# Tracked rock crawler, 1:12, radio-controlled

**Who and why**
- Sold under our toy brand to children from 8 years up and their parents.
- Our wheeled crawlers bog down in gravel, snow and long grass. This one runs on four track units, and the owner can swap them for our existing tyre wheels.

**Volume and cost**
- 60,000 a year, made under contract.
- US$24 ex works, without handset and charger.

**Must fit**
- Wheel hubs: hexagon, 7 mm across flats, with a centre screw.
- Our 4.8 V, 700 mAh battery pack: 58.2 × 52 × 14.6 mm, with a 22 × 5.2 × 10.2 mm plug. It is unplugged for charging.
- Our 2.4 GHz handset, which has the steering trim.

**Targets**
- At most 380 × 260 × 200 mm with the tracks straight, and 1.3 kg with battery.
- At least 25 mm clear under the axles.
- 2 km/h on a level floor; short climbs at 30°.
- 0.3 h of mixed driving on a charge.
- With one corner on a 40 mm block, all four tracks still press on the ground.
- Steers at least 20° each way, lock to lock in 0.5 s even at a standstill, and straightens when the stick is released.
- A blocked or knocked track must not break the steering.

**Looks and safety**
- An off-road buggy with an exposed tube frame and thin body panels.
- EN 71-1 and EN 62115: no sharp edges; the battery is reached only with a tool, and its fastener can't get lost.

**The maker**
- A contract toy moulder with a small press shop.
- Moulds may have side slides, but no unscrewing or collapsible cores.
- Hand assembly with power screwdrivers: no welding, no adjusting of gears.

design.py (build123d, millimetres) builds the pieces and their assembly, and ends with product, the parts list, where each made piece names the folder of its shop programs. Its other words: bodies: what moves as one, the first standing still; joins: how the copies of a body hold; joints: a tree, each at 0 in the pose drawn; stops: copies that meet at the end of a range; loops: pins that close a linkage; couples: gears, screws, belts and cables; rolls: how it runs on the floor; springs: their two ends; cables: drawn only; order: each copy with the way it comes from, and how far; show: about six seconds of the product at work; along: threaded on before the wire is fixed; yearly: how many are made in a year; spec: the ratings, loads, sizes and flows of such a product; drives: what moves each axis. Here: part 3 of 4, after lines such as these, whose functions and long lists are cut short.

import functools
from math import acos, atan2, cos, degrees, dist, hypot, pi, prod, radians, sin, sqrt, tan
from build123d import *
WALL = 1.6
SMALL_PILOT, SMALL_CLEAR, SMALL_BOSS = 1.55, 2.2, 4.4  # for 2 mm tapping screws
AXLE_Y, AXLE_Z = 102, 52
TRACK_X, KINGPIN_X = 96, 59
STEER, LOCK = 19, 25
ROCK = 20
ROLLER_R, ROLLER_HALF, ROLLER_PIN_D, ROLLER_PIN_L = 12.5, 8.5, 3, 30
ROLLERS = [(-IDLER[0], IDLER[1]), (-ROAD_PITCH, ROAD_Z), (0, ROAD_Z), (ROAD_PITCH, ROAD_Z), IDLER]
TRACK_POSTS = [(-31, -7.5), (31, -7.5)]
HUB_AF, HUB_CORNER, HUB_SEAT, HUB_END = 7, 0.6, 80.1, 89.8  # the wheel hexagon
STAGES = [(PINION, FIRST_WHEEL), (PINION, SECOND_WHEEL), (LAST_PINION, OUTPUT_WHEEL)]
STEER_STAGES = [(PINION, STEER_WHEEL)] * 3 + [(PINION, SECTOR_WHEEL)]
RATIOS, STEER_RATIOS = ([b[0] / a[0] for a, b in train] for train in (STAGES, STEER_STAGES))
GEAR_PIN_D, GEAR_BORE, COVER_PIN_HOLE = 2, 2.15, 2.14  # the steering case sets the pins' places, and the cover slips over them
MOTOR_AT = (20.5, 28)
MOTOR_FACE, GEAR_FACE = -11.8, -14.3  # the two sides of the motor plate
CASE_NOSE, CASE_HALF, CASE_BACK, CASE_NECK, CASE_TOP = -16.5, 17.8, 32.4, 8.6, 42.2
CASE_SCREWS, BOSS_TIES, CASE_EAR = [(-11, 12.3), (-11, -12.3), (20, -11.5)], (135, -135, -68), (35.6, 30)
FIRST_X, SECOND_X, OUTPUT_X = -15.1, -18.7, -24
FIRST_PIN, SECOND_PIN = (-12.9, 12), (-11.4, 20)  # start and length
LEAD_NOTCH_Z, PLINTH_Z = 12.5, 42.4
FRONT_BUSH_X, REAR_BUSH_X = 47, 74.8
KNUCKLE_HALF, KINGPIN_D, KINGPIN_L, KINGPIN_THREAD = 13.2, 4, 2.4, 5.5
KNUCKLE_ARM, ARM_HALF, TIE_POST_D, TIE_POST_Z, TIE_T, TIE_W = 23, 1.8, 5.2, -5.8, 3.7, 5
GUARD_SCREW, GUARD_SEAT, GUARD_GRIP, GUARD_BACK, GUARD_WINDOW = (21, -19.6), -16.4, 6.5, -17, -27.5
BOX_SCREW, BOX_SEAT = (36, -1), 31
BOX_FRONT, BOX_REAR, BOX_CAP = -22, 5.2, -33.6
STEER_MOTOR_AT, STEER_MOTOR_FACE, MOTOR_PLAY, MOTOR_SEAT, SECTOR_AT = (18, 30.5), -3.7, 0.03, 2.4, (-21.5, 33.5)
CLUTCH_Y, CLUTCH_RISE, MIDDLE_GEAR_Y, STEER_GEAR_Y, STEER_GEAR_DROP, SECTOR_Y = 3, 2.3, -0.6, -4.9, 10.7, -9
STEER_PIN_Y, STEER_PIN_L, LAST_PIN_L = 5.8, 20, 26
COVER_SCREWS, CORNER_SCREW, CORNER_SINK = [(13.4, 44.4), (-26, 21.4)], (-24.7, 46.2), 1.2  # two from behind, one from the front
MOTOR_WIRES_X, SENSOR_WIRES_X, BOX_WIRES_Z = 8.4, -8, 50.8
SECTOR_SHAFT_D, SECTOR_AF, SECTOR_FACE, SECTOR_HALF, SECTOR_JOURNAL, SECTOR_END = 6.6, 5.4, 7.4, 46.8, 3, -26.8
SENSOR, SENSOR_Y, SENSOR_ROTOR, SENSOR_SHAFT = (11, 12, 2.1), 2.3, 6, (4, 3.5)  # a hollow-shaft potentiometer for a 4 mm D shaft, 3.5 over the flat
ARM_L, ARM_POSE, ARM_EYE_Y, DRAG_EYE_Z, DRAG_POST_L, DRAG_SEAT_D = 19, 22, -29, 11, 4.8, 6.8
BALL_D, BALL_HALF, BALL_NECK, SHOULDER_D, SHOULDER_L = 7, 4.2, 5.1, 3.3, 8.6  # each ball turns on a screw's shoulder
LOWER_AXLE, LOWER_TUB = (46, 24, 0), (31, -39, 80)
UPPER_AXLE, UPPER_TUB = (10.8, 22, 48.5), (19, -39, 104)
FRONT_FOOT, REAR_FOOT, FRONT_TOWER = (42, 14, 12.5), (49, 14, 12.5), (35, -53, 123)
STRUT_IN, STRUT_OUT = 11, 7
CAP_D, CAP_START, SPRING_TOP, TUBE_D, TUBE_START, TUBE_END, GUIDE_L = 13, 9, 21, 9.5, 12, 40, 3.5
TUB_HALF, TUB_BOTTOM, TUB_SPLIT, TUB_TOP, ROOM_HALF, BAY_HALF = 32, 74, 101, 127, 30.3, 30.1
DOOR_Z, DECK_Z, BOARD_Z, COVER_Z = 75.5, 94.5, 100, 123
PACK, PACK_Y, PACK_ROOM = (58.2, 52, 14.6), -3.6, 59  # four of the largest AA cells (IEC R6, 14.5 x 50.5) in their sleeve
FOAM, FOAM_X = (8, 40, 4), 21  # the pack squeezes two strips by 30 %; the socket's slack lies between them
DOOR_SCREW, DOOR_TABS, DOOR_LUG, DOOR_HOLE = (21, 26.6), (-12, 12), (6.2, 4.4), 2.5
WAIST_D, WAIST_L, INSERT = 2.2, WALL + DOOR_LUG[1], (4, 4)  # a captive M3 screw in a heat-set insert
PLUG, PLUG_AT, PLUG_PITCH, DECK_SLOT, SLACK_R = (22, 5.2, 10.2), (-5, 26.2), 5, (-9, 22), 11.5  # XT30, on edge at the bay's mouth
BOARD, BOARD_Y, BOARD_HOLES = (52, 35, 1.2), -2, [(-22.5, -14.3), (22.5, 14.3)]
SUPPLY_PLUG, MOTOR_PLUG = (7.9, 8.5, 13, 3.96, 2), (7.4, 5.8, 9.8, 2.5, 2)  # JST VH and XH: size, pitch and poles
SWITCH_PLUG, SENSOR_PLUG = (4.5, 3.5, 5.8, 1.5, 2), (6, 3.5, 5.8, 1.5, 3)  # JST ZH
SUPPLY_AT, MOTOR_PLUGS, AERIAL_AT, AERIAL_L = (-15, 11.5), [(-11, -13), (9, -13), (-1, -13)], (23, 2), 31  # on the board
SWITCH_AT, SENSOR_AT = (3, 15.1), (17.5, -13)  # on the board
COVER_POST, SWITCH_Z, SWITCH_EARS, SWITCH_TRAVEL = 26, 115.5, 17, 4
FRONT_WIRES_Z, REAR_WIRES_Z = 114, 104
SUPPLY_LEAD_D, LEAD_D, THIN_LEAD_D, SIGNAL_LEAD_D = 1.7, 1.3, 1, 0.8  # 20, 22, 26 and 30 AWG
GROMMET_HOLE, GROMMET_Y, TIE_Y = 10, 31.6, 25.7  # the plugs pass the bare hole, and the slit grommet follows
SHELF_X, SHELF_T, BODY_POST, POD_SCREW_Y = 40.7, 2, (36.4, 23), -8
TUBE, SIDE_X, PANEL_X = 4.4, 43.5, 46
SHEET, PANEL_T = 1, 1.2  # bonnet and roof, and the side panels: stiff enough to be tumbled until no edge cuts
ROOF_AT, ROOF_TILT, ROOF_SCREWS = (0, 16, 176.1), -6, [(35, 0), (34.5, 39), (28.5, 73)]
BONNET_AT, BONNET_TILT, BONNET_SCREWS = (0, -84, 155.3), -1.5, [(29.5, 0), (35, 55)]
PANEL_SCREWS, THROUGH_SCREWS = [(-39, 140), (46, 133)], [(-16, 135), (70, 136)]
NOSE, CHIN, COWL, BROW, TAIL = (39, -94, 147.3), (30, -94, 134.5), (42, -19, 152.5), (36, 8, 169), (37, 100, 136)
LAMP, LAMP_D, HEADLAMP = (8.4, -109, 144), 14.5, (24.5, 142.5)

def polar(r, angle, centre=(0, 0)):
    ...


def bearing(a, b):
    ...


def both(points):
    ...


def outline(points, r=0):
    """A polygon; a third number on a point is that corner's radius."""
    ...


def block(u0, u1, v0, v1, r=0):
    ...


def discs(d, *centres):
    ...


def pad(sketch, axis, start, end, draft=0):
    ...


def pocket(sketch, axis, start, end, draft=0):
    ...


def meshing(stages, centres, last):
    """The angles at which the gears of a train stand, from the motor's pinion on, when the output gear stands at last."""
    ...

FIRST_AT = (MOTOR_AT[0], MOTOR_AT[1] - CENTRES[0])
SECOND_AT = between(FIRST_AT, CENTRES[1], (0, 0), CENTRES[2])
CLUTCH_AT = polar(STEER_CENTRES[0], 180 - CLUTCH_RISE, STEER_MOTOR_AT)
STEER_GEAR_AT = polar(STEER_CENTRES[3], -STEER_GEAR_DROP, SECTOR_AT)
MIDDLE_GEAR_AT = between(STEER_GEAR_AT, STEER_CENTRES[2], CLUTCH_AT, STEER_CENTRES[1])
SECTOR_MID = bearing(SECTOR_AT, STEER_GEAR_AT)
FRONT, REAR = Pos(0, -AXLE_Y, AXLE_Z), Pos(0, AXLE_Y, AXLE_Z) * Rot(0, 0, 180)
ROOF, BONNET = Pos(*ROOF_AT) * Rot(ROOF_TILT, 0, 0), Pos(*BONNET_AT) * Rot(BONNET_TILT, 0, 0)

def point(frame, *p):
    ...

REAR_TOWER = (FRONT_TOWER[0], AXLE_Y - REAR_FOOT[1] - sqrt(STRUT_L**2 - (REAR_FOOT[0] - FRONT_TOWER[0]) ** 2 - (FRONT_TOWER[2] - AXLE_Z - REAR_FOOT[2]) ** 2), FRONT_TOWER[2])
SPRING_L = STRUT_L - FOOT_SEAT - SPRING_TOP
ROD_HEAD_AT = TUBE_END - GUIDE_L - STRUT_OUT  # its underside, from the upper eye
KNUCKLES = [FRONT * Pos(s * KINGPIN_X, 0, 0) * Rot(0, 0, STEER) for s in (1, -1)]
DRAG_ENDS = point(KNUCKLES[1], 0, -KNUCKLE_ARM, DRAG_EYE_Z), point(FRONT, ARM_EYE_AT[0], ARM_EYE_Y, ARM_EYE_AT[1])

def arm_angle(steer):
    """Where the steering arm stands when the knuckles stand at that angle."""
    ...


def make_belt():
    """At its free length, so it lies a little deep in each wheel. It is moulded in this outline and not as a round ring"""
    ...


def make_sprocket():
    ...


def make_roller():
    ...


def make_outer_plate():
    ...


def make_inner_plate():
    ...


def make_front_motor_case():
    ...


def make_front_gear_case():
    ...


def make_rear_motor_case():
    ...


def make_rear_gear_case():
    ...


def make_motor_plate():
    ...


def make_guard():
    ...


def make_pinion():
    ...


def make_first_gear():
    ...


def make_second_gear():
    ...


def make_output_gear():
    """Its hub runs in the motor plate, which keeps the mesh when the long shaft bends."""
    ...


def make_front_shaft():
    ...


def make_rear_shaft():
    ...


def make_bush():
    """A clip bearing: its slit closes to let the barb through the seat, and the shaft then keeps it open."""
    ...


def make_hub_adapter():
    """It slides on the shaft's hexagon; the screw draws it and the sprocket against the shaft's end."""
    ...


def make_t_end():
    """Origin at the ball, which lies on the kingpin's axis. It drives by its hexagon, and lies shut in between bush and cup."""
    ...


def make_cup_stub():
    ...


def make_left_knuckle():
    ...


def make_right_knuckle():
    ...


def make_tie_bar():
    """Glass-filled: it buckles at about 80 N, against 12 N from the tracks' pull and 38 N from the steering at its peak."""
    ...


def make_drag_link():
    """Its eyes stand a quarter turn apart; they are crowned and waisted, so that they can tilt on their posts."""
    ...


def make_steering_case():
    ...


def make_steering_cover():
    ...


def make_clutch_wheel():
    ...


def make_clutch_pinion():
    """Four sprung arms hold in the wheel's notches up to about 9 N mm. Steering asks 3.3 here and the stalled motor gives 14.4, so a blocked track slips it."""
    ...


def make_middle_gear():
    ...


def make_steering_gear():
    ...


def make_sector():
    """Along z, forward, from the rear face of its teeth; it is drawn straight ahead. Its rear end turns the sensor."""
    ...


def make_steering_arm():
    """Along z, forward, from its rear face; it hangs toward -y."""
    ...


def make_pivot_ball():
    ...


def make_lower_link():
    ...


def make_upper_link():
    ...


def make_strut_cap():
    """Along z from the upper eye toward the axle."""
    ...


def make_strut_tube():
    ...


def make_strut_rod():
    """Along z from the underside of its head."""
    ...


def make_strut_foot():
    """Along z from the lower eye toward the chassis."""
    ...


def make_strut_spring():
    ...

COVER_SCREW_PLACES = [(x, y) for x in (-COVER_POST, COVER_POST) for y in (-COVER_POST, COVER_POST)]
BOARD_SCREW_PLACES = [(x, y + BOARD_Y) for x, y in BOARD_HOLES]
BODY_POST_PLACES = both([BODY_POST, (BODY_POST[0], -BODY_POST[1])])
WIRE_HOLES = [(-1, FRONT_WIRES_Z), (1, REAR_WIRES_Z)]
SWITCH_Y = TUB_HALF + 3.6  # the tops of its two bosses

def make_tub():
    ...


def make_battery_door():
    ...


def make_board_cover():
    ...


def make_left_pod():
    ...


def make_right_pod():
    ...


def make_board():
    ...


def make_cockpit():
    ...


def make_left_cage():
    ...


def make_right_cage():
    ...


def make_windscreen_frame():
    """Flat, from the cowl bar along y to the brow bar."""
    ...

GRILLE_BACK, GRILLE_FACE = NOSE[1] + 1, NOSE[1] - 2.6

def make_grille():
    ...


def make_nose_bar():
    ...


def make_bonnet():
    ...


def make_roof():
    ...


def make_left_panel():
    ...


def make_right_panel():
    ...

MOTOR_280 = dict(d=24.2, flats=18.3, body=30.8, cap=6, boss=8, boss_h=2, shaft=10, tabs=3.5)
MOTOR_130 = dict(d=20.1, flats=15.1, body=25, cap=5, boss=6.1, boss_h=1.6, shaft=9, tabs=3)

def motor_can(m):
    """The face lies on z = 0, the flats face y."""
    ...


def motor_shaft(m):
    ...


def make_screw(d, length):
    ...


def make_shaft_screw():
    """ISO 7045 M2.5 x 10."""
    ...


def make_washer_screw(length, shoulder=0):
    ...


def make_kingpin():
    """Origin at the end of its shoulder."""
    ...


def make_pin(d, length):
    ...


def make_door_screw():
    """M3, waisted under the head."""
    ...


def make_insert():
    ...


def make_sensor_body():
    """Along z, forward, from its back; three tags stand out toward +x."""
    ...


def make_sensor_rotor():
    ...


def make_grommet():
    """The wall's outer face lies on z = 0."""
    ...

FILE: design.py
def make_cable_tie(bundle):
    """Drawn tight round a bundle that runs along y; its head is too large for the grommet."""
    r = bundle / 2
    with BuildPart() as tie:
        pad(discs(bundle + 2), "Y", -1.25, 1.25)
        pad(block(-r - 3, 2 - r, -r - 3.6, -r - 0.1, 0.5), "Y", -2.35, 2.35)
        pocket(discs(bundle), "Y", -1.25, 1.25)
    return tie.part


def make_battery_pack():
    with BuildPart() as pack:
        pad(block(-PACK[0] / 2, PACK[0] / 2, 0, PACK[2], PACK[2] / 2 - 0.5), "Y", -PACK[1] / 2, PACK[1] / 2)
    return pack.part


def make_foam_strip():
    """At its free thickness, under z = 0."""
    with BuildPart() as strip:
        pad(block(-FOAM[0] / 2, FOAM[0] / 2, -FOAM[1] / 2, FOAM[1] / 2), "Z", 0, -FOAM[2])
    return strip.part


def make_battery_plug():
    """A two-pole plug in its socket, keyed by one round edge."""
    half = PLUG[1] / 2
    with BuildPart() as plug:
        pad(outline([(-half, 0, 0.5), (half, 0, 0.5), (half, PLUG[2], 2), (-half, PLUG[2], 2)]), "X", -PLUG[0] / 2, PLUG[0] / 2)
    return plug.part


def poles(pitch, count):
    return [pitch * (k - (count - 1) / 2) for k in range(count)]


def make_board_plug(length, width, height, pitch, count):
    """A keyed plug in its socket, which stands on the board."""
    with BuildPart() as plug:
        pad(block(-length / 2, length / 2, -width / 2, width / 2), "Z", 0, 0.7 * height)
        pad(block(0.6 - length / 2, length / 2 - 0.6, 0.8 - width / 2, width / 2 - 0.8), "Z", 0, height)
        pocket(discs(0.6 * pitch, *[(x, 0) for x in poles(pitch, count)]), "Z", height, height - 3)
        pocket(block(-1, 1, -width / 2, 0.8 - width / 2), "Z", height, 2)
    return plug.part


def make_switch_body():
    """Its ears lie on z = 0, the lever points to +z."""
    with BuildPart() as body:
        pad(block(-5.9, 5.9, -3, 3), "Z", 0, -6)
        pad(block(-SWITCH_EARS / 2 - 2.4, SWITCH_EARS / 2 + 2.4, -3, 3, 1), "Z", 0, 0.6)
        for x in (-4, 0, 4):
            pad(block(x - 0.6, x + 0.6, -0.2, 0.2), "Z", -6, -9.5)
        pocket(block(-1.5 - SWITCH_TRAVEL / 2, 1.5 + SWITCH_TRAVEL / 2, -1.55, 1.55), "Z", 0.6, -1)
        pocket(block(-2.5 - SWITCH_TRAVEL / 2, 2.5 + SWITCH_TRAVEL / 2, -2.05, 2.05), "Z", -1, -3.1)
        pocket(discs(SMALL_CLEAR, *both([(SWITCH_EARS / 2, 0)])), "Z", 0, 0.6)
    return body.part


def make_switch_lever():
    with BuildPart() as lever:
        pad(block(-2.5, 2.5, -2, 2), "Z", -1.05, -3.05)
        pad(block(-1.5, 1.5, -1.5, 1.5), "Z", -1.05, 5.6)
    return lever.part


# ---------------------------------------------------------------- where each copy stands
OUTWARD = {1: Location(), -1: Rot(0, 0, 180)}


def facing(at, way):
    """A screw's or pin's place: its z axis points along way."""
    return Plane(at, z_dir=way).location


def aimed(a, b, across):
    """A frame at a whose x axis points to b, with z as near to across as can be."""
    x = (Vector(b) - Vector(a)).normalized()
    return Plane(a, x_dir=x, z_dir=Vector(across) - x * x.dot(Vector(across))).location


def on_axle(x, at, angle=0):
    """A drive gear's place: its z axis points to the gear case, angle is measured from +y toward +z."""
    return Plane((x, *at), x_dir=(0, *polar(1, angle)), z_dir=(-1, 0, 0)).location


def in_box(y, at, angle=0):
    """A steering part's place: its z axis points forward."""
    return FRONT * Plane((at[0], y, at[1]), x_dir=(cos(radians(angle)), 0, sin(radians(angle))), z_dir=(0, -1, 0)).location


AXLES = [FRONT, REAR]
CORNERS = [(axle, s if axle is FRONT else -s) for axle in AXLES for s in (1, -1)]  # front left, front right, rear left, rear right
CORNER_NAMES = ["front left", "front right", "rear left", "rear right"]
HUBS = [k * OUTWARD[s] * Pos(-KINGPIN_X, 0, 0) for k, s in zip(KNUCKLES, (1, -1))] + [REAR * OUTWARD[s] for _, s in CORNERS[2:]]
TRACKS = [hub * Pos(TRACK_X, 0, 0) for hub in HUBS]
DRIVE_ANGLES = meshing(STAGES, [MOTOR_AT, FIRST_AT, SECOND_AT, (0, 0)], 90)
STEER_ANGLES = meshing(STEER_STAGES, [STEER_MOTOR_AT, CLUTCH_AT, MIDDLE_GEAR_AT, STEER_GEAR_AT, SECTOR_AT], SECTOR_MID + ARM_POSE)
DRIVE_MOTORS = [axle * on_axle(MOTOR_FACE, MOTOR_AT, 90) for axle in AXLES]
STEER_MOTOR = FRONT * Plane((STEER_MOTOR_AT[0], STEER_MOTOR_FACE, STEER_MOTOR_AT[1]), x_dir=(0, 0, 1), z_dir=(0, 1, 0)).location
BOARD_TOP = Pos(0, BOARD_Y, BOARD_Z + BOARD[2])
SWITCH = Plane((0, SWITCH_Y, SWITCH_Z), x_dir=(1, 0, 0), z_dir=(0, 1, 0)).location
TIE_AT = point(FRONT * Pos(*polar(KNUCKLE_ARM, STEER - 90)), 0, 0, (TIE_POST_Z - ARM_HALF) / 2)


def ends(on_the_axle, on_the_tub):
    """For each corner the two ball centres of a link or strut: at the tub, at the axle."""
    return [((s * t[0], t[1], t[2]), point(axle, side * a[0], *a[1:]))
            for (axle, side), s, a, t in zip(CORNERS, (1, -1, 1, -1), [a for a in on_the_axle for _ in "lr"], [t for t in on_the_tub for _ in "lr"])]


LOWERS, UPPERS = (ends([a, a], [t, (t[0], -t[1], t[2])]) for a, t in ((LOWER_AXLE, LOWER_TUB), (UPPER_AXLE, UPPER_TUB)))
STRUTS = ends([FRONT_FOOT, REAR_FOOT], [FRONT_TOWER, REAR_TOWER])
outboard = lambda p: (1 if p[0] > 0 else -1, 0, 0)
link_place = lambda a, b: aimed(a, (a[0], *b[1:]), outboard(a))
strut_place = lambda a, b: aimed(a, b, (1, 0, 0)) * Plane(origin=(0, 0, 0), x_dir=(0, 0, 1), z_dir=(1, 0, 0)).location
BALLS = [facing(p, outboard(p)) for pair in LOWERS + UPPERS + STRUTS for p in pair]
PANEL_SCREW_PLACES = lambda places: [facing((s * (PANEL_X + PANEL_T), y, z), (s, 0, 0)) for s in (1, -1) for y, z in places]

if __name__ == "__main__":
    belt, sprocket, roller, inner_plate, outer_plate = make_belt(), make_sprocket(), make_roller(), make_inner_plate(), make_outer_plate()
    motor_plate, pinion, first_gear, second_gear, output_gear = make_motor_plate(), make_pinion(), make_first_gear(), make_second_gear(), make_output_gear()
    bush, t_end, cup_stub, hub_adapter, kingpin = make_bush(), make_t_end(), make_cup_stub(), make_hub_adapter(), make_kingpin()
    ball, lower_link, upper_link = make_pivot_ball(), make_lower_link(), make_upper_link()
    cap, tube, strut_rod, foot, spring = make_strut_cap(), make_strut_tube(), make_strut_rod(), make_strut_foot(), make_strut_spring()
    drive_motor, drive_shaft, ball_screw, tie_screw = motor_can(MOTOR_280), motor_shaft(MOTOR_280), make_washer_screw(6, SHOULDER_L), make_washer_screw(6)

    motor_plug, grommet, foam_strip, shaft_screw = make_board_plug(*MOTOR_PLUG), make_grommet(), make_foam_strip(), make_shaft_screw()
    roller_pin, short_pin, long_pin = make_pin(ROLLER_PIN_D, ROLLER_PIN_L), make_pin(GEAR_PIN_D, FIRST_PIN[1]), make_pin(GEAR_PIN_D, SECOND_PIN[1])
    assembly = Compound(children=[
        Location() * make_tub(),  # Tub-1
        Location() * make_battery_door(),  # Battery door-1
        Location() * make_board_cover(),  # Board cover-1
        Location() * make_left_pod(),  # Left pod-1
        Location() * make_right_pod(),  # Right pod-1
        Pos(0, BOARD_Y, BOARD_Z) * make_board(),  # Board-1
        BOARD_TOP * Pos(*SUPPLY_AT) * make_board_plug(*SUPPLY_PLUG),  # Supply plug-1
        *[BOARD_TOP * Pos(*at) * motor_plug for at in MOTOR_PLUGS],  # Motor plug
        BOARD_TOP * Pos(*SENSOR_AT) * make_board_plug(*SENSOR_PLUG),  # Sensor plug-1
        BOARD_TOP * Pos(*SWITCH_AT) * make_board_plug(*SWITCH_PLUG),  # Switch plug-1
        *[facing((0, way * GROMMET_Y, z), (0, way, 0)) * grommet for way, z in WIRE_HOLES],  # Grommet
        Pos(0, -TIE_Y, FRONT_WIRES_Z) * make_cable_tie(4),  # Front cable tie-1
        Pos(0, TIE_Y, REAR_WIRES_Z) * make_cable_tie(2.7),  # Rear cable tie-1
        Pos(0, PACK_Y, DOOR_Z + WALL) * make_battery_pack(),  # Battery pack-1
        Pos(*PLUG_AT, DOOR_Z + WALL) * make_battery_plug(),  # Battery plug-1
        *[Pos(x, y, DECK_Z) * foam_strip for x, y in both([(FOAM_X, PACK_Y)])],  # Foam strip
        facing((*DOOR_SCREW, DOOR_Z + WAIST_L), (0, 0, -1)) * make_insert(),  # Door insert-1
        SWITCH * make_switch_body(),  # Switch body-1
        SWITCH * Pos(SWITCH_TRAVEL / 2, 0, 0) * make_switch_lever(),  # Switch lever-1
        Location() * make_cockpit(),  # Cockpit-1
        Location() * make_left_cage(),  # Left cage-1
        Location() * make_right_cage(),  # Right cage-1
        Pos(0, *COWL[1:]) * Rot(bearing(COWL[1:], BROW[1:]), 0, 0) * make_windscreen_frame(),  # Windscreen frame-1
        Location() * make_grille(),  # Grille-1
        Location() * make_nose_bar(),  # Nose bar-1
        BONNET * make_bonnet(),  # Bonnet-1
        ROOF * make_roof(),  # Roof-1
        Location() * make_left_panel(),  # Left panel-1
        Location() * make_right_panel(),  # Right panel-1
        FRONT * make_front_motor_case(),  # Front motor case-1
        FRONT * make_front_gear_case(),  # Front gear case-1
        REAR * make_rear_motor_case(),  # Rear motor case-1
        REAR * make_rear_gear_case(),  # Rear gear case-1
        FRONT * make_guard(),  # Guard-1
        *[axle * motor_plate for axle in AXLES],  # Motor plate
        *[place * drive_motor for place in DRIVE_MOTORS],  # Drive motor
        *[place * drive_shaft for place in DRIVE_MOTORS],  # Drive motor shaft
        *[axle * on_axle(GEAR_FACE - 0.3, MOTOR_AT, DRIVE_ANGLES[0]) * pinion for axle in AXLES],  # Pinion
        *[axle * on_axle(FIRST_X, FIRST_AT, DRIVE_ANGLES[1]) * first_gear for axle in AXLES],  # First gear
        *[axle * on_axle(SECOND_X, SECOND_AT, DRIVE_ANGLES[2]) * second_gear for axle in AXLES],  # Second gear
        *[axle * on_axle(OUTPUT_X, (0, 0), DRIVE_ANGLES[3]) * output_gear for axle in AXLES],  # Output gear
        *[axle * on_axle(FIRST_PIN[0], FIRST_AT) * short_pin for axle in AXLES],  # Short gear pin
        *[axle * on_axle(SECOND_PIN[0], SECOND_AT) * long_pin for axle in AXLES],  # Long gear pin
        FRONT * make_front_shaft(),  # Front shaft-1
        REAR * make_rear_shaft(),  # Rear shaft-1
        *[axle * OUTWARD[s] * Pos(FRONT_BUSH_X if axle is FRONT else REAR_BUSH_X, 0, 0) * bush for axle, s in CORNERS],  # Bush
        *[FRONT * OUTWARD[s] * Pos(KINGPIN_X, 0, 0) * t_end for s in (1, -1)],  # T end
        *[hub * Pos(KINGPIN_X, 0, 0) * cup_stub for hub in HUBS[:2]],  # Cup stub
        *[hub * hub_adapter for hub in HUBS[2:]],  # Hub adapter
        KNUCKLES[0] * make_left_knuckle(),  # Left knuckle-1
        KNUCKLES[1] * make_right_knuckle(),  # Right knuckle-1
        *[k * facing((0, 0, up * KNUCKLE_HALF), (0, 0, up)) * kingpin for k in KNUCKLES for up in (1, -1)],  # Kingpin
        Pos(*TIE_AT) * make_tie_bar(),  # Tie bar-1
        aimed(*DRAG_ENDS, (0, 0, 1)) * make_drag_link(),  # Drag link-1
        FRONT * make_steering_case(),  # Steering case-1
        FRONT * make_steering_cover(),  # Steering cover-1
        STEER_MOTOR * motor_can(MOTOR_130),  # Steering motor-1
        STEER_MOTOR * motor_shaft(MOTOR_130),  # Steering motor shaft-1
        in_box(CLUTCH_Y + 1.5, STEER_MOTOR_AT, STEER_ANGLES[0]) * pinion,  # Pinion-3
        in_box(CLUTCH_Y, CLUTCH_AT, STEER_ANGLES[1]) * make_clutch_wheel(),  # Clutch wheel-1
        in_box(CLUTCH_Y, CLUTCH_AT, STEER_ANGLES[1]) * make_clutch_pinion(),  # Clutch pinion-1
        in_box(MIDDLE_GEAR_Y, MIDDLE_GEAR_AT, STEER_ANGLES[2]) * make_middle_gear(),  # Middle gear-1
        in_box(STEER_GEAR_Y, STEER_GEAR_AT, STEER_ANGLES[3]) * make_steering_gear(),  # Steering gear-1
        *[in_box(STEER_PIN_Y, at) * long_pin for at in (CLUTCH_AT, MIDDLE_GEAR_AT)],  # Long gear pin
        in_box(STEER_PIN_Y, STEER_GEAR_AT) * make_pin(GEAR_PIN_D, LAST_PIN_L),  # Steering gear pin-1
        in_box(SECTOR_Y, SECTOR_AT, ARM_POSE) * make_sector(),  # Sector-1
        in_box(BOX_FRONT - 0.3, SECTOR_AT, ARM_POSE) * make_steering_arm(),  # Steering arm-1
        in_box(SENSOR_Y, SECTOR_AT) * make_sensor_body(),  # Steering sensor-1
        in_box(SENSOR_Y, SECTOR_AT, ARM_POSE) * make_sensor_rotor(),  # Steering sensor rotor-1
        *[link_place(a, b) * lower_link for a, b in LOWERS],  # Lower link
        *[link_place(a, b) * upper_link for a, b in UPPERS],  # Upper link
        *[place * ball for place in BALLS],  # Pivot ball
        *[strut_place(a, b) * cap for a, b in STRUTS],  # Strut cap
        *[strut_place(a, b) * tube for a, b in STRUTS],  # Strut tube
        *[strut_place(a, b) * Pos(0, 0, ROD_HEAD_AT) * strut_rod for a, b in STRUTS],  # Strut rod
        *[strut_place(b, a) * foot for a, b in STRUTS],  # Strut foot
        *[strut_place(a, b) * Pos(0, 0, SPRING_TOP) * spring for a, b in STRUTS],  # Strut spring
        *[track * belt for track in TRACKS],  # Belt
        *[track * sprocket for track in TRACKS],  # Sprocket
        *[track * inner_plate for track in TRACKS],  # Inner plate
        *[track * outer_plate for track in TRACKS],  # Outer plate
        *[track * Pos(0, *at) * roller for track in TRACKS for at in ROLLERS],  # Roller
        *[track * facing((-ROLLER_PIN_L / 2, *at), (1, 0, 0)) * roller_pin for track in TRACKS for at in ROLLERS],  # Roller pin
        *[track * facing((-3, *at), (-1, 0, 0)) * make_screw(2.6, 10) for track in TRACKS for at in TRACK_POSTS],  # Track screw
        *[hub * facing((HUB_END + 2.2, 0, 0), (1, 0, 0)) * make_screw(2.6, 10) for hub in HUBS[:2]],  # Hub screw
        *[hub * facing((HUB_END + 2.2, 0, 0), (1, 0, 0)) * shaft_screw for hub in HUBS[2:]],  # Shaft screw
        *[axle * facing((MOTOR_FACE + 3, *at), (1, 0, 0)) * make_screw(2.6, 12) for axle in AXLES for at in [*CASE_SCREWS, CASE_EAR]],  # Case screw
        *[place * Pos(0, 0, SHOULDER_L - BALL_HALF) * ball_screw for place in BALLS],  # Ball screw
        *[k * facing((0, -KNUCKLE_ARM, TIE_POST_Z), (0, 0, -1)) * tie_screw for k in KNUCKLES],  # Tie bar screw
        *[facing(at, way) * Pos(0, 0, DRAG_POST_L / 2) * tie_screw for at, way in zip(DRAG_ENDS, ((0, 0, 1), (0, -1, 0)))],  # Drag link screw
        *[FRONT * facing((*at, GUARD_SEAT - WALL), (0, 0, -1)) * make_screw(2.6, 8) for at in both([GUARD_SCREW])],  # Guard screw
        *[FRONT * Pos(*at, BOX_SEAT + 2.2) * make_screw(2.6, 10) for at in both([BOX_SCREW])],  # Steering box screw
        *[FRONT * facing((x, BOX_REAR + WALL, z), (0, 1, 0)) * make_screw(2, 8) for x, z in COVER_SCREWS],  # Steering cover screw
        in_box(BOX_FRONT + CORNER_SINK, CORNER_SCREW) * make_screw(2, 8),  # Steering cover screw-3
        in_box(SECTOR_END - 1.5, SECTOR_AT) * make_screw(2, 6),  # Arm screw-1
        facing((*DOOR_SCREW, DOOR_Z), (0, 0, -1)) * make_door_screw(),  # Door screw-1
        *[Pos(*at, BOARD_Z + BOARD[2]) * make_screw(2, 6) for at in BOARD_SCREW_PLACES],  # Board screw
        *[Pos(*at, COVER_Z + 1.4) * make_screw(2, 6) for at in COVER_SCREW_PLACES],  # Cover screw
        *[SWITCH * Pos(*at, 0.6) * make_screw(2, 6) for at in both([(SWITCH_EARS / 2, 0)])],  # Switch screw
        *[facing((x, y, TUB_SPLIT - WALL * (y > 0)), (0, 0, -1)) * make_screw(2.6, 10) for x, y in BODY_POST_PLACES],  # Body screw
        *[facing((*at, TUB_SPLIT - WALL), (0, 0, -1)) * make_screw(2.6, 8) for at in both([(BODY_POST[0], POD_SCREW_Y)])],  # Pod screw
        *[place * make_screw(2, 14) for place in PANEL_SCREW_PLACES(THROUGH_SCREWS)],  # Cage screw
        *[place * make_screw(2, 6) for place in PANEL_SCREW_PLACES(PANEL_SCREWS)],  # Panel screw
        *[ROOF * Pos(*at) * make_screw(2, 6) for at in both(ROOF_SCREWS)],  # Roof screw
        *[BONNET * Pos(*at) * make_screw(2, 6) for at in both(BONNET_SCREWS)],  # Bonnet screw
        *[facing((x, GRILLE_BACK, z), (0, 1, 0)) * make_screw(2, 10) for x, z in both([LAMP[::2]])],  # Nose screw
    ])

# ---------------------------------------------------------------- the product
def copies(name, *numbers):
    return [f"{name}-{n}" for n in numbers]


def first(name, count, start=1):
    return copies(name, *range(start, start + count))


def made(material, finish, *names):
    return {name: {"folder": name.lower().replace(" ", "_"), "material": material, "finish": finish} for name in names}


def tapping(size, *names):
    return {name: {"bought": f"TAPPING {size}", "finish": "zinc steel"} for name in names}


def own_screw(name, length, grams, finish="zinc steel", start=0):
    return {"bought": name, "material": "steel", "finish": finish, "grams": grams, "threads": [{"male": True, "d": 2.6, "pitch": -1.17, "from": [0, 0, -start], "to": [0, 0, -start - length]}]}


BLACK, RED, NATURAL = "#1d1d20 plastic", "#c8202e plastic", "#e9e6dc plastic"
DRIVE_RPM, DRIVE_STALL, STEER_RPM, STEER_STALL, MESH = 12000, 12, 13000, 4, 0.9  # without load; mN m; the efficiency of a gear stage
DRIVE_MOTOR = f"small brushed DC motor 280, 4.8 V, {DRIVE_RPM} rpm, {DRIVE_STALL} mN m at stall, with 100 nF suppressor"
STEERING_MOTOR = f"small brushed DC motor 130, 4.8 V, {STEER_RPM} rpm, {STEER_STALL} mN m at stall, with 100 nF suppressor"
SLIDE_SWITCH = "slide switch SPDT with ears, 4 mm travel, 0.5 A at 6 V DC"
STEERING_SENSOR = "hollow-shaft rotary potentiometer 10 k, 11 x 12 x 2.1, for a 4 mm D shaft, 333 degrees"
CLUTCH_SLIP = 9  # N mm
pieces = {
    **made("ABS", BLACK, "Tub", "Battery door", "Board cover", "Left pod", "Right pod", "Cockpit", "Left cage", "Right cage", "Windscreen frame", "Grille", "Nose bar", "Guard",
           "Front motor case", "Front gear case", "Rear motor case", "Rear gear case", "Steering case", "Steering cover", "Inner plate", "Outer plate"),
    **made("ABS", RED, "Strut tube"),
    **made("PA6", RED, "Strut cap", "Strut foot"),
    **made("PA6", BLACK, "Left knuckle", "Right knuckle", "Lower link", "Upper link", "Steering arm", "T end", "Cup stub", "Hub adapter", "Motor plate"),
    **made("PA6-GF30", BLACK, "Tie bar", "Drag link"),
    **made("PA6", NATURAL, "Second gear", "Clutch wheel", "Middle gear", "Sector"),
    **made("acetal (POM)", NATURAL, "First gear", "Output gear", "Clutch pinion", "Steering gear"),
    **made("acetal (POM)", BLACK, "Sprocket", "Roller", "Bush", "Pivot ball"),
    **made("TPE", "#2c2c2e rubber", "Belt"),
    **made("aluminium 5052-H32", "#232326 paint", "Bonnet", "Roof", "Left panel", "Right panel"),
    **made("brass C360", "brass", "Pinion"),
    **made("steel C45", "zinc steel", "Front shaft", "Rear shaft"),
    **made("cold-heading steel C10C", "nickel", "Strut rod"),
    **made("stainless steel 304", "stainless steel", "Strut spring"),
    **made("FR4", "green", "Board"),
    "Drive motor": {"bought": DRIVE_MOTOR, "material": "steel", "finish": "zinc steel", "grams": 41.5},
    "Drive motor shaft": {"bought": DRIVE_MOTOR, "material": "steel", "finish": "steel", "grams": 0.4},
    "Steering motor": {"bought": STEERING_MOTOR, "material": "steel", "finish": "zinc steel", "grams": 16.6},
    "Steering motor shaft": {"bought": STEERING_MOTOR, "material": "steel", "finish": "steel", "grams": 0.3},
    "Steering sensor": {"bought": STEERING_SENSOR, "material": "PBT-GF30", "finish": "black plastic", "grams": 0.3},
    "Steering sensor rotor": {"bought": STEERING_SENSOR, "material": "acetal (POM)", "finish": "white plastic", "grams": 0.05},
    "Battery pack": {"bought": "NiMH battery pack 4 x AA, 4.8 V 700 mAh, 8 A peak, with a 4.2 A resettable fuse between its cells, and a keyed lead", "material": "steel",
                     "finish": "#2f7a3c plastic", "grams": 80},
    "Foam strip": {"bought": "self-adhesive soft PU foam strip 40 x 8 x 4", "material": "foam", "finish": "black foam", "grams": 0.06},
    "Battery plug": {"bought": "keyed two-pole battery plug and socket XT30, 15 A", "material": "PA6", "finish": "yellow plastic", "grams": 1.8},
    "Supply plug": {"bought": "keyed two-pole plug and board socket JST VH, 10 A", "material": "PA6", "finish": "white plastic", "grams": 0.9},
    "Motor plug": {"bought": "keyed two-pole plug and board socket JST XH, 3 A", "material": "PA6", "finish": "white plastic", "grams": 0.4},
    "Sensor plug": {"bought": "keyed three-pole plug and board socket JST ZH, 1 A", "material": "PA6", "finish": "white plastic", "grams": 0.15},
    "Switch plug": {"bought": "keyed two-pole plug and board socket JST ZH, 1 A", "material": "PA6", "finish": "white plastic", "grams": 0.1},
    "Switch body": {"bought": SLIDE_SWITCH, "material": "steel", "finish": "zinc steel", "grams": 1.5},
    "Switch lever": {"bought": SLIDE_SWITCH, "material": "acetal (POM)", "finish": "black plastic", "grams": 0.2},
    "Roller pin": {"bought": "ISO2338 3x30"}, "Short gear pin": {"bought": "ISO2338 2x12"}, "Long gear pin": {"bought": "ISO2338 2x20"},
    "Steering gear pin": {"bought": "ISO2338 2x26"}, "Door insert": {"bought": "INSERT M3x4"},
    "Door screw": {"bought": "captive pan-head screw M3 x 10, waist 2.2 x 6", "material": "steel", "finish": "zinc steel", "grams": 0.7,
                   "threads": [{"male": True, "d": 3, "pitch": 0.5, "from": [0, 0, -WAIST_L], "to": [0, 0, -WAIST_L - INSERT[1]]}]},
    "Grommet": {"bought": "slit rubber grommet for a 10 mm hole, 10 x 7, 1.5 mm panel", "material": "rubber", "finish": "black rubber", "grams": 0.68, "flexible": True},
    **{f"{end} cable tie": {"bought": "nylon cable tie, 2.5 wide, drawn tight on its leads and trimmed", "material": "pa66", "finish": "natural white nylon", "grams": 0.3} for end in ("Front", "Rear")},
    "Shaft screw": {"bought": "ISO7045 M2.5x10", "finish": "zinc steel"},  # its thread has a nylon locking patch
    "Kingpin": own_screw(f"shoulder tapping screw 2.6 x {KINGPIN_THREAD}, shoulder {KINGPIN_D} x {KINGPIN_L}", KINGPIN_THREAD, 0.7, "blackened steel"),
    "Ball screw": own_screw("washer-head shoulder tapping screw 2.6 x 6, shoulder 3.3 x 8.6", 6, 1.1, start=SHOULDER_L),
    "Tie bar screw": own_screw("washer-head tapping screw 2.6 x 6", 6, 0.6, "blackened steel"),
    "Drag link screw": own_screw("washer-head tapping screw 2.6 x 6", 6, 0.6),
    **tapping("2.6x8", "Guard screw", "Pod screw"), **tapping("2.6x12", "Case screw"),
    **tapping("2.6x10", "Track screw", "Hub screw", "Steering box screw", "Body screw"),
    **tapping("2x6", "Switch screw", "Board screw", "Arm screw", "Cover screw", "Panel screw", "Roof screw", "Bonnet screw"),
    **tapping("2x8", "Steering cover screw"), **tapping("2x10", "Nose screw"), **tapping("2x14", "Cage screw"),
}
X, Y, Z = (1, 0, 0), (0, 1, 0), (0, 0, 1)
minus = lambda v: tuple(-c for c in v)
towards = lambda frame, way: tuple(Vector(point(frame, *way)) - frame.position)
line = lambda a, b: tuple((Vector(b) - Vector(a)).normalized())
LOWER_BALL, UPPER_BALL, STRUT_BALL = 1, 9, 17  # the first ball of each kind; then by corners, the tub's before the axle's


def put(what, way=None, travel=20):
    step = {"put": [what] if isinstance(what, str) else what}
    return step | {"from": way, "travel": travel} if way else step


def group(name, *steps):
    return {"group": name, "steps": list(steps)}


def hinge(name, on, at, axis, moves=None, **more):
    return {"name": name, "type": "hinge", "on": on, "moves": moves or name, "at": at, "axis": axis, **more}


def ball_joint(name, on, at, moves=None):
    return {"name": name, "type": "ball", "on": on, "moves": moves or name, "at": at, "axis": X}


def gear_couple(follows, drive, ratio, *pair):
    return {"follows": follows, "drive": drive, "ratio": ratio, "between": list(pair)}


def close_on_ball(link_body, number, carrier, at):
    """A link's far end: its ball swivels in the eye, and bears with both its ends on the screw in the carrier."""
    name = f"{link_body} ball"
    bodies[name] = [f"Pivot ball-{number}"]
    joints.append(ball_joint(name, link_body, at))
    loops.extend({"between": [name, carrier], "at": (at[0] + s * (BALL_HALF - 1), *at[1:]), "axis": X} for s in (1, -1))


bodies, joints, loops, couples, joins, springs, stops, order = {"chassis": ["Tub-1"]}, [], [], [], [], [], [], []
axle_steps = {}

# Axles with their gear trains. Each rises 20, drops 13 and rolls 17 degrees either way, where the lower links' eyes meet the necks of their balls.
for n, (end, axle) in enumerate(zip(("front", "rear"), AXLES), 1):
    name, title, across, corners = f"{end} axle", end.title(), towards(axle, X), (2 * n - 2, 2 * n - 1)
    motor_case, gear_case, shaft = f"{title} motor case-1", f"{title} gear case-1", f"{title} shaft-1"
    shaft_ends, bushes = first("T end" if n == 1 else "Hub adapter", 2), first("Bush", 2, 2 * n - 1)
    bodies[name] = [motor_case, gear_case, f"Motor plate-{n}", f"Drive motor-{n}", f"Short gear pin-{n}", f"Long gear pin-{n}", *bushes, *first("Case screw", 4, 4 * n - 3),
                    *copies("Ball screw", *[kind + 2 * c + 1 for kind in (LOWER_BALL, UPPER_BALL, STRUT_BALL) for c in corners]), f"Pivot ball-{LOWER_BALL + 2 * corners[0] + 1}"]
    bodies[f"{end} shaft"] = [shaft, f"Output gear-{n}", *shaft_ends]
    bodies[f"{end} second gear"], bodies[f"{end} first gear"] = [f"Second gear-{n}"], [f"First gear-{n}"]
    bodies[f"{end} rotor"] = [f"Drive motor shaft-{n}", f"Pinion-{n}"]
    joints += [ball_joint(name, f"{end} left lower link", LOWERS[corners[0]][1]), hinge(f"{end} drive", name, point(axle, 0, 0, 0), X, f"{end} shaft")]
    joints += [hinge(f"{end} {part}", name, point(axle, x, *at), X) for part, x, at in (("second gear", SECOND_X, SECOND_AT), ("first gear", FIRST_X, FIRST_AT), ("rotor", MOTOR_FACE, MOTOR_AT))]
    couples += [gear_couple(f"{end} second gear", f"{end} drive", -RATIOS[2], f"Second gear-{n}", f"Output gear-{n}"),
                gear_couple(f"{end} first gear", f"{end} second gear", -RATIOS[1], f"First gear-{n}", f"Second gear-{n}"),
                gear_couple(f"{end} rotor", f"{end} first gear", -RATIOS[0], f"Pinion-{n}", f"First gear-{n}")]
    joins += [[f"Pinion-{n}", f"Drive motor shaft-{n}", "press"], *[[e, shaft, "press"] for e in shaft_ends if n == 1],
              *[[b, case, "snap"] for b, case in zip(bushes, (motor_case, gear_case)[:: 1 if n == 1 else -1])]]
    order.append(group(f"{end} motor", put([f"Drive motor-{n}", f"Drive motor shaft-{n}"]), put(f"Pinion-{n}", minus(across), 12)))
    axle_steps[end] = [put(motor_case), put(f"@{end} motor", minus(across), 45), put(f"Motor plate-{n}", minus(across)), put([f"Short gear pin-{n}", f"Long gear pin-{n}"], minus(across), 10),
                       *[put(f"{gear} gear-{n}", minus(across), 25) for gear in ("First", "Second", "Output")], put(gear_case, minus(across), 25),
                       put(first("Case screw", 4, 4 * n - 3), across, 50), put(bushes[0], X, 30), put(bushes[1], minus(X), 30), put(shaft, X, 180),
                       put(shaft_ends[0], X, 35), put(shaft_ends[1], minus(X), 35)]

# Knuckles and steering
bodies["front axle"] += ["Guard-1", "Steering case-1", "Steering cover-1", "Steering motor-1", "Steering sensor-1", "Steering gear pin-1", *copies("Long gear pin", 3, 4),
                         *first("Guard screw", 2), *first("Steering box screw", 2), *first("Steering cover screw", 3)]
for n, (side, frame, hub) in enumerate(zip(("left", "right"), KNUCKLES, HUBS), 1):
    knuckle_copy, out = f"{side.title()} knuckle-1", towards(hub, X)
    bodies[f"{side} knuckle"] = [knuckle_copy, *first("Kingpin", 2, 2 * n - 1), f"Tie bar screw-{n}"]
    bodies[f"{side} hub"] = [f"Cup stub-{n}"]
    joints += [hinge(f"{side} knuckle", "front axle", point(frame, 0, 0, 0), Z), hinge(f"{side} hub", f"{side} knuckle", point(frame, 0, 0, 0), towards(frame, X))]
    couples.append(gear_couple(f"{side} hub", "front drive", 1, f"Cup stub-{n}", f"T end-{n}"))  # a trunnion in a slotted cup, at its mean ratio
    order.append(group(f"{side} knuckle", put(knuckle_copy), put(f"Cup stub-{n}", minus(out), 40)))
    axle_steps["front"] += [put(f"@{side} knuckle", out, 25), put(f"Kingpin-{2 * n - 1}", Z, 12), put(f"Kingpin-{2 * n}", minus(Z), 12)]
bodies["right knuckle"] += ["Drag link screw-1"]
bodies |= {"tie bar": ["Tie bar-1"], "drag link": ["Drag link-1"], "steering arm": ["Sector-1", "Steering sensor rotor-1", "Steering arm-1", "Arm screw-1", "Drag link screw-2"],
           "clutch": ["Clutch wheel-1", "Clutch pinion-1"],  # they turn as one until the clutch slips
           "middle gear": ["Middle gear-1"], "steering gear": ["Steering gear-1"], "steering rotor": ["Steering motor shaft-1", "Pinion-3"], "switch": ["Switch lever-1"]}
tie_ends = [point(k, 0, -KNUCKLE_ARM, TIE_AT[2] - AXLE_Z) for k in KNUCKLES]
box_point = lambda y, at: point(FRONT, at[0], y, at[1])
right_lock, straight, left_lock = (round(arm_angle(s * LOCK) - ARM_POSE, 1) for s in (-1, 0, 1))
joints += [hinge("tie bar", "left knuckle", tie_ends[0], Z),
           hinge("steering", "front axle", box_point(SECTOR_Y, SECTOR_AT), minus(Y), "steering arm", range=[right_lock, left_lock]),
           ball_joint("drag link", "steering arm", DRAG_ENDS[1]) | {"axis": Y},  # its eyes tilt loosely on their posts
           hinge("clutch", "front axle", box_point(CLUTCH_Y, CLUTCH_AT), minus(Y)),
           hinge("middle gear", "front axle", box_point(MIDDLE_GEAR_Y, MIDDLE_GEAR_AT), minus(Y)),
           hinge("steering gear", "front axle", box_point(STEER_GEAR_Y, STEER_GEAR_AT), minus(Y)),
           hinge("steering rotor", "front axle", box_point(STEER_MOTOR_FACE, STEER_MOTOR_AT), minus(Y)),
           {"name": "switch", "type": "slide", "on": "chassis", "moves": "switch", "at": (0, SWITCH_Y, SWITCH_Z), "axis": X, "range": [-SWITCH_TRAVEL, 0]}]
loops += [{"between": ["tie bar", "right knuckle"], "at": tie_ends[1], "axis": Z}, {"between": ["drag link", "right knuckle"], "at": DRAG_ENDS[0], "axis": Z, "type": "ball"}]
couples += [gear_couple("steering gear", "steering", -STEER_RATIOS[3], "Steering gear-1", "Sector-1"),
            gear_couple("middle gear", "steering gear", -STEER_RATIOS[2], "Middle gear-1", "Steering gear-1"),
            gear_couple("clutch", "middle gear", -STEER_RATIOS[1], "Clutch pinion-1", "Middle gear-1"),
            gear_couple("steering rotor", "clutch", -STEER_RATIOS[0], "Pinion-3", "Clutch wheel-1")]
stops += [{"joint": "steering", "at": right_lock, "between": ["Left knuckle-1", "Front motor case-1"]}, {"joint": "steering", "at": left_lock, "between": ["Right knuckle-1", "Front gear case-1"]}]
joins += [["Pinion-3", "Steering motor shaft-1", "press"]]
order += [group("steering motor", put(["Steering motor-1", "Steering motor shaft-1"]), put("Pinion-3", Y, 12)),
          group("steering box", put("Steering case-1"), put("Sector-1", Y, 35), put("@steering motor", Y, 40), put([*copies("Long gear pin", 3, 4), "Steering gear pin-1"], Y, 30),
                *[put(part, Y, 25) for part in ("Steering gear-1", "Middle gear-1", "Clutch pinion-1", "Clutch wheel-1", ["Steering sensor-1", "Steering sensor rotor-1"])],
                put("Steering cover-1", Y, 30), put(first("Steering cover screw", 2), Y, 12), put("Steering cover screw-3", minus(Y), 12),
                put("Steering arm-1", minus(Y), 15), put("Arm screw-1", minus(Y), 15),
                put("Drag link-1", minus(Y), 10), put("Drag link screw-2", minus(Y), 10))]
axle_steps["front"] += [{"put": ["Tie bar-1"], "path": [(0, 0, -4.1), (0, -30, 0)]}, put(first("Tie bar screw", 2), minus(Z)), put("Guard-1", minus(Y), 30), put(first("Guard screw", 2), minus(Z), 12),
                        put("@steering box", Z, 40), put(first("Steering box screw", 2), Z, 30), put("Drag link screw-1", Z)]

# Links, struts and track units, corner by corner
last_steps, tub_screws = [], []
for c, corner in enumerate(CORNER_NAMES):
    n, end, out = c + 1, corner.split()[0], outboard(LOWERS[c][0])
    for kind, ball_number, (a, b) in (("lower", LOWER_BALL + 2 * c, LOWERS[c]), ("upper", UPPER_BALL + 2 * c, UPPERS[c])):
        name = f"{corner} {kind} link"
        bodies[name] = [f"{kind.title()} link-{n}"]
        joints.insert(0, ball_joint(name, "chassis", a))
        joins += [[b, bodies[name][0], "snap"] for b in first("Pivot ball", 2, ball_number)]
        if kind == "upper" or c % 2:
            close_on_ball(name, ball_number + 1, f"{end} axle", b)
        order.append(group(name, put(bodies[name]), put(first("Pivot ball", 2, ball_number), out, 10)))
        axle_steps[end] += [put(f"@{name}", out, 12), put(f"Ball screw-{ball_number + 1}", out)]
        tub_screws.append(put(f"Ball screw-{ball_number}", out))

    (a, b), strut, ball_number = STRUTS[c], f"{corner} strut", STRUT_BALL + 2 * c
    down, strut_top = line(a, b), strut_place(a, b)
    bodies[f"{strut} body"], bodies[f"{strut} rod"] = [f"Strut cap-{n}", f"Strut tube-{n}", f"Strut spring-{n}"], [f"Strut rod-{n}", f"Strut foot-{n}"]
    joints += [ball_joint(f"{strut} body", "chassis", a),
               {"name": strut, "type": "slide", "on": f"{strut} body", "moves": f"{strut} rod", "at": point(strut_top, 0, 0, TUBE_END), "axis": down, "range": [-STRUT_IN, STRUT_OUT],
                "lifted": True}]
    close_on_ball(f"{strut} rod", ball_number + 1, f"{end} axle", b)
    springs.append({"copy": f"Strut spring-{n}", "from": [f"{strut} body", point(strut_top, 0, 0, SPRING_TOP)], "to": [f"{strut} rod", point(strut_top, 0, 0, SPRING_TOP + SPRING_L)]})
    stops += [{"joint": strut, "at": -STRUT_IN, "between": [f"Strut foot-{n}", f"Strut tube-{n}"]}, {"joint": strut, "at": STRUT_OUT, "between": [f"Strut rod-{n}", f"Strut tube-{n}"]}]
    joins += [[f"Strut cap-{n}", f"Strut tube-{n}", "glue"], [f"Strut rod-{n}", f"Strut foot-{n}", "press"],
              [f"Pivot ball-{ball_number}", f"Strut cap-{n}", "snap"], [f"Pivot ball-{ball_number + 1}", f"Strut foot-{n}", "snap"]]
    order.append(group(strut, put(f"Strut tube-{n}"), put(f"Strut rod-{n}", minus(down), 55), put(f"Strut cap-{n}", minus(down), 15), put(f"Strut spring-{n}", down, 45),
                       put(f"Strut foot-{n}", down, 15), put(first("Pivot ball", 2, ball_number), out, 10)))
    axle_steps[end] += [put(f"@{strut}", out, 15), put(f"Ball screw-{ball_number + 1}", out)]
    tub_screws.append(put(f"Ball screw-{ball_number}", out))

    track, frame, out = f"{corner} track", TRACKS[c], towards(TRACKS[c], X)
    carrier, hub, driver = (f"{corner.split()[1]} knuckle", f"{corner.split()[1]} hub", f"{corner.split()[1]} hub") if c < 2 else ("rear axle", "rear shaft", "rear drive")
    across, rollers, pins, screws = out if c % 2 == 0 else minus(out), first("Roller", 5, 5 * c + 1), first("Roller pin", 5, 5 * c + 1), first("Track screw", 2, 2 * c + 1)
    bodies[track] = [f"Inner plate-{n}", f"Outer plate-{n}", f"Belt-{n}", *pins, *screws]
    hub_screw = f"Hub screw-{n}" if c < 2 else f"Shaft screw-{n - 2}"
    bodies[hub] += [f"Sprocket-{n}", hub_screw]
    joints.append(hinge(track, carrier, point(frame, 0, 0, 0), across, range=[-ROCK, ROCK], lifted=True))
    stop = ("Left knuckle-1", "Right knuckle-1", "Rear gear case-1", "Rear motor case-1")[c]
    stops += [{"joint": track, "at": at, "between": [f"Inner plate-{n}", stop]} for at in (-ROCK, ROCK)]
    for k, (roller_copy, at) in enumerate(zip(rollers, ROLLERS), 1):
        name = f"{corner} roller {k}"
        bodies[name] = [roller_copy]
        joints.append(hinge(name, track, point(frame, 0, *at), across))
        couples.append({"follows": name, "drive": driver, "between": [roller_copy, f"Sprocket-{n}"], "belt": f"Belt-{n}"})
    order.append(group(track, put(f"Inner plate-{n}"), put(pins, out, 15), put(rollers, out, 35), put(f"Sprocket-{n}", out, 35),
                       put(f"Belt-{n}") | {"in_place": "wound"},  # it is one loop, stretched over the wheels
                       put(f"Outer plate-{n}", out, 25), put(screws, minus(out), 30)))
    last_steps += [put(f"@{track}", out, 20), put(hub_screw, out, 40)]

board_plugs = ["Supply plug-1", "Sensor plug-1", "Switch plug-1", *first("Motor plug", 3)]
joins += [[plug, "Board-1", "solder"] for plug in board_plugs] + [[ring, "Tub-1", "snap"] for ring in first("Grommet", 2)]
joins += [["Door insert-1", "Tub-1", "press"], *[[strip, "Tub-1", "glue"] for strip in first("Foam strip", 2)]]
order += [group(f"{side.lower()} side", put(f"{side} cage-1"), put(f"{side} panel-1", out), put(first("Panel screw", 2, n), out)) for side, out, n in (("Left", X, 1), ("Right", minus(X), 3))]
order += [group("receiver", put("Board-1"), put(board_plugs, Z, 10)), group("front axle", *axle_steps["front"]), group("rear axle", *axle_steps["rear"]),
          group("nose", put("Grille-1"), put("Nose bar-1", minus(Y)), put(first("Nose screw", 2), Y)),
          group("body", put("Cockpit-1"), put("@left side", X, 50), put(first("Cage screw", 2), X),
                put("Windscreen frame-1", minus(X), 60), put("@nose", minus(X), 60), put("@right side", minus(X), 50), put(first("Cage screw", 2, 3), minus(X)),
                put("Bonnet-1", Z, 30), put(first("Bonnet screw", 4), towards(BONNET, Z)), put("Roof-1", towards(ROOF, Z)), put(first("Roof screw", 6), towards(ROOF, Z))),
          put("Tub-1"), put(["Door insert-1", *first("Foam strip", 2)], minus(Z), 25), put(["Switch body-1", "Switch lever-1"], Y), put(first("Switch screw", 2), Y),
          put("@receiver", Z, 40), put(first("Board screw", 2), Z, 40), put("Battery pack-1", minus(Z), 25), put("Battery plug-1", minus(Z), 25),
          {"put": ["Battery door-1"], "turn": {"at": (0, 1 - TUB_HALF, DOOR_Z + WALL / 2), "axis": X, "angle": -5}, "path": [(0, 3, -0.26), (0, 0, -15)]}, put("Door screw-1", minus(Z)),
          put("@front axle", minus(Y), 30), put("@rear axle", Y, 30), *tub_screws, put("Grommet-1", minus(Y), 8), put("Grommet-2", Y, 8),
          put(["Front cable tie-1", "Rear cable tie-1"]) | {"in_place": "tied"},
          put("Board cover-1", Z), put(first("Cover screw", 4), Z),
          put("Left pod-1", X), put("Right pod-1", minus(X)), put(first("Pod screw", 2), minus(Z), 40), put("@body", Z, 40), put(first("Body screw", 4), minus(Z), 40), *last_steps]

def lead(colour, d, *places):
    """A wire through places (body, point); it passes each one along the line between its neighbours."""
    points = [p for _, p in places]
    ways = [line(points[max(k - 1, 0)], points[min(k + 1, len(points) - 1)]) for k in range(len(points))]
    return {"d": d, "finish": f"{colour} rubber", "through": [[body, p, way] for (body, p), way in zip(places, ways)]}


def on_chassis(*points):
    return [("chassis", p) for p in points]


def on_board(at, plug, pole, *heights):
    """Places over one pole of a plug on the board, from its top."""
    return on_chassis(*[point(BOARD_TOP, at[0] + poles(*plug[3:])[pole], at[1], plug[2] + h) for h in heights])


def into_plug(at, plug, pole):
    """The last two places of a wire that comes down into a plug on the board."""
    return on_board(at, plug, pole, 0.5, -2.5)


def on_front_axle(*points):
    return [("front axle", point(FRONT, *p)) for p in points]


def through_grommet(way, x, z):
    """From outside the tub, through a grommet and the cable tie behind it."""
    return on_chassis((x, way * 42, z - 0.5), (x, way * (GROMMET_Y + 3), z), (x, way * (TIE_Y + 1.5), z), (x, way * (TIE_Y - 1.5), z))


def drive_lead(end, axle, at, side):
    """From a motor's terminal down past its end, along under it, out through the notch at the split and in a loop to the tub."""
    (y, z), way, notch = MOTOR_AT, -1 if end == "front" else 1, LEAD_NOTCH_Z + 0.7 * side
    tab, split, pole = MOTOR_FACE + MOTOR_280["body"] + MOTOR_280["tabs"] - 1.5, MOTOR_FACE + 0.75, (1 - way * side) // 2
    down = [(tab, y + 4.4, z + 5.8), (tab, y + 7.4, z + 0.5), (tab, y + 7.6, z - 9)] if side > 0 else [(tab - 0.4, y + 3.4, z - 11)]
    inside = [(tab, y, z + side * 0.3 * MOTOR_280["d"]), *down, (tab - 5, y + 6, notch), (5, y + 5, notch), (split + 5.5, y + 5, notch), (split + 1.6, y + 6.6, notch), (split, CASE_BACK - 1.6, notch)]
    outside = [(split, CASE_BACK + 0.5, notch), (split + 0.7, CASE_BACK + 3.5, notch + 0.5), (split + 5.5, CASE_BACK + 8.5, notch + 4), (10 + side, CASE_BACK + 10, 32)]
    hole_z, (plug_x, _, top) = FRONT_WIRES_Z - 1.1 if way < 0 else REAR_WIRES_Z, on_board(at, MOTOR_PLUG, pole, 0)[0][1]
    loop = [(-way * (10 + side), way * 53, hole_z - 13 + side), (-way * (2.5 + 0.8 * side), way * 47, hole_z - 3.5)]
    x = -0.7 * way * side
    front = [(u + 0.9 * side, v, top + h) for u, v, h in ((-1.5, -20, 3.5), (-2.5, -16, 9), (-5.5, -13.5, 10.5), (-9.5, -12.5, 9), (-11.5, -13, 5.5))]
    rear = [(x, 21, hole_z + 0.4), (0.1 * plug_x, 15.5, top - 3), (0.3 * plug_x, 10, top + 2), (0.7 * plug_x, 0, top + 6), (plug_x, -9, top + 7), (plug_x, -13.8, top + 4.4)]
    over = front if way < 0 else rear
    return lead("red" if side > 0 else "black", LEAD_D, *[(f"{end} axle", point(axle, *p)) for p in inside + outside], *on_chassis(*loop), *through_grommet(way, x, hole_z),
                *on_chassis(*over), *into_plug(at, MOTOR_PLUG, pole))


def steering_lead(side):
    """From the terminal along the motor's flat, round the gears' posts, up into the hood's corner, out through the cover and in a loop to the tub."""
    (x, z), at, slot, high = STEER_MOTOR_AT, MOTOR_PLUGS[2], MOTOR_WIRES_X + 0.6 * side, BOX_WIRES_Z - 0.4 * side
    inside = [(x - 0.2, -30.6, z + side * 6), (x - 5.4, -30.4, z + side * 4.8), (x - 8.5, -26.5, z + side * 3.2), (x - 8.7, -21, z + side * 3.4)]
    inside += [(8.4, -16.5, z + 6), (7.8, -12.5, z + 12)] if side > 0 else [(6, -16.5, z - 4.2), (2, -15, z - 0.5), (3.2, -14, z + 6), (6, -11.5, z + 12.5)]
    inside += [(slot - 0.5, -8.4, 48), (slot, -3.5, high), (slot, BOX_REAR, high), (slot, BOX_REAR + WALL + 2, high + 0.4), (slot - 3, 20, 60)]
    return lead("black", THIN_LEAD_D, *on_front_axle(*inside), *on_chassis((side + 3, -60, 123)), *through_grommet(-1, 0.55 * side, FRONT_WIRES_Z + 0.1),
                *on_chassis((at[0] + side, -18.2, FRONT_WIRES_Z + 0.8)), *into_plug(at, MOTOR_PLUG, (1 + side) // 2))


def sensor_lead(pole):
    """From a tag up along the cover, out through its notch, and beside the steering motor's leads to the tub."""
    k, (x, z), y = pole - 1, SECTOR_AT, SENSOR_Y - SENSOR[2] / 2
    tag, slot, plug_x = x + SENSOR[1] - SENSOR[0] / 2 + 1.5, SENSOR_WIRES_X - 0.9 * k, on_board(SENSOR_AT, SENSOR_PLUG, pole, 0)[0][1][0]
    inside = [(tag, y, z + 2.5 * k), (tag + 2.2 - k, y + 0.8, z + 2.5 * k + 3), (slot - 1, y + 0.6, 43), (slot, y + 0.6, 47.4), (slot, BOX_REAR - 0.4, BOX_WIRES_Z - 0.2),
              (slot, BOX_REAR + WALL + 2, BOX_WIRES_Z + 0.6), (slot + 4, 20, 60)]
    return lead("black", SIGNAL_LEAD_D, *on_front_axle(*inside), *on_chassis((-2 - k, -60, 124)), *through_grommet(-1, -0.85 * k, FRONT_WIRES_Z + 1.05),
                *on_chassis((0.6 - 0.85 * k, -21.4, FRONT_WIRES_Z + 1.3), (5, -18.4 + 0.9 * k, FRONT_WIRES_Z + 2.2), (plug_x - 3, -15.5, FRONT_WIRES_Z - 1)), *into_plug(SENSOR_AT, SENSOR_PLUG, pole))


def supply_leads(side):
    """The pack's lead to its plug, and the socket's lead: 80 mm of it lie in a loop over the pack, so that both halves come out of the bay."""
    (x, y), (slot_x, slot_y), colour, pole = PLUG_AT, DECK_SLOT, "red" if side > 0 else "black", (1 - side) // 2
    z, over, r, middle = DOOR_Z + WALL + (PLUG[2] - side * PLUG_PITCH) / 2, DECK_Z - 1.3, SLACK_R + side, slot_x + SLACK_R
    end, out, back, top = x + PLUG[0] / 2, middle + r, middle - r, on_board(SUPPLY_AT, SUPPLY_PLUG, pole, 0)[0][1]
    pack = on_chassis((-25, PACK_Y + PACK[1] / 2, z), (-21.5, y - 0.8, z), (x - PLUG[0] / 2, y, z))
    lower = [(end + 4, y, z + 1.2), (out - 1.6, y + 0.6, z + 4.8), (out - 0.5, y - 0.6, over - 3.2), (out, y - 5.4, over + 0.2)]
    upper = [(end + 3, y - 0.2, z + 1.3), (end + 5, y - 0.7, z + 3.8), (out - 1, y - 2.7, over - 1.2), (out, y - 6.2, over + 0.3)]
    loop = [(out, 14, over), *[(*polar(r, a, (middle, 2)), over) for a in range(0, -181, -45)], (back, slot_y - 12, over), (back, slot_y - 7, over), (back, slot_y - 2, over + 2),
            (back, slot_y, over + 7), (back, slot_y, DECK_Z + 12)]
    arch = [(back + (top[0] - back) * t, slot_y + (top[1] - slot_y) * t, top[2] + h) for t, h in ((0, 0), (0.15, 5), (0.5, 7), (0.85, 5))]
    socket = on_chassis((end, y, z), *(lower if side > 0 else upper), *loop, *arch)
    return [lead(colour, SUPPLY_LEAD_D, *pack), lead(colour, SUPPLY_LEAD_D, *socket, *into_plug(SUPPLY_AT, SUPPLY_PLUG, pole))]


def switch_lead(pole):
    """From the switch's middle or left tag to its own small plug, which passes through the switch's window."""
    x, tag = 4 * pole, SWITCH_Y - 9
    return lead("red", SIGNAL_LEAD_D, *on_chassis((x, tag, SWITCH_Z), (x, tag - 4, SWITCH_Z + 1.5), (2.5 + 2 * pole, 16, SWITCH_Z + 1)), *into_plug(SWITCH_AT, SWITCH_PLUG, pole))


def drive(joint, motor, n, rpm, stall, ratios, slip=None):
    """A quarter of the stalled motor's torque is lasting; the peak is all of it, or what the clutch behind the first stage passes."""
    stalled = stall / 1000 * prod(ratios) * MESH ** len(ratios)
    peak = slip / 1000 * prod(ratios[1:]) * MESH ** len(ratios[1:]) if slip else stalled
    return {"joint": joint, "by": [f"{motor}-{n}", f"{motor} shaft-{n}"], "rated": round(stalled / 4, 3), "peak": round(peak, 3), "speed": round(6 * rpm / prod(ratios))}


def run(turn, seconds, struts=(0, 0, 0, 0), tracks=(0, 0, 0, 0), **more):
    ground = {f"{corner} {part}": value for part, values in (("strut", struts), ("track", tracks)) for corner, value in zip(CORNER_NAMES, values)}
    return {"move": {"front drive": turn, "rear drive": turn, **ground, **more}, "seconds": seconds, "steady": True}


aerial = lead("black", THIN_LEAD_D, *on_chassis(*[point(BOARD_TOP, AERIAL_AT[0] + dx, AERIAL_AT[1] + dy, dz) for dx, dy, dz in ((0, 0, 0), (0, 0, 6), (1, 6, 14), (2, AERIAL_L - 12, 16))]))
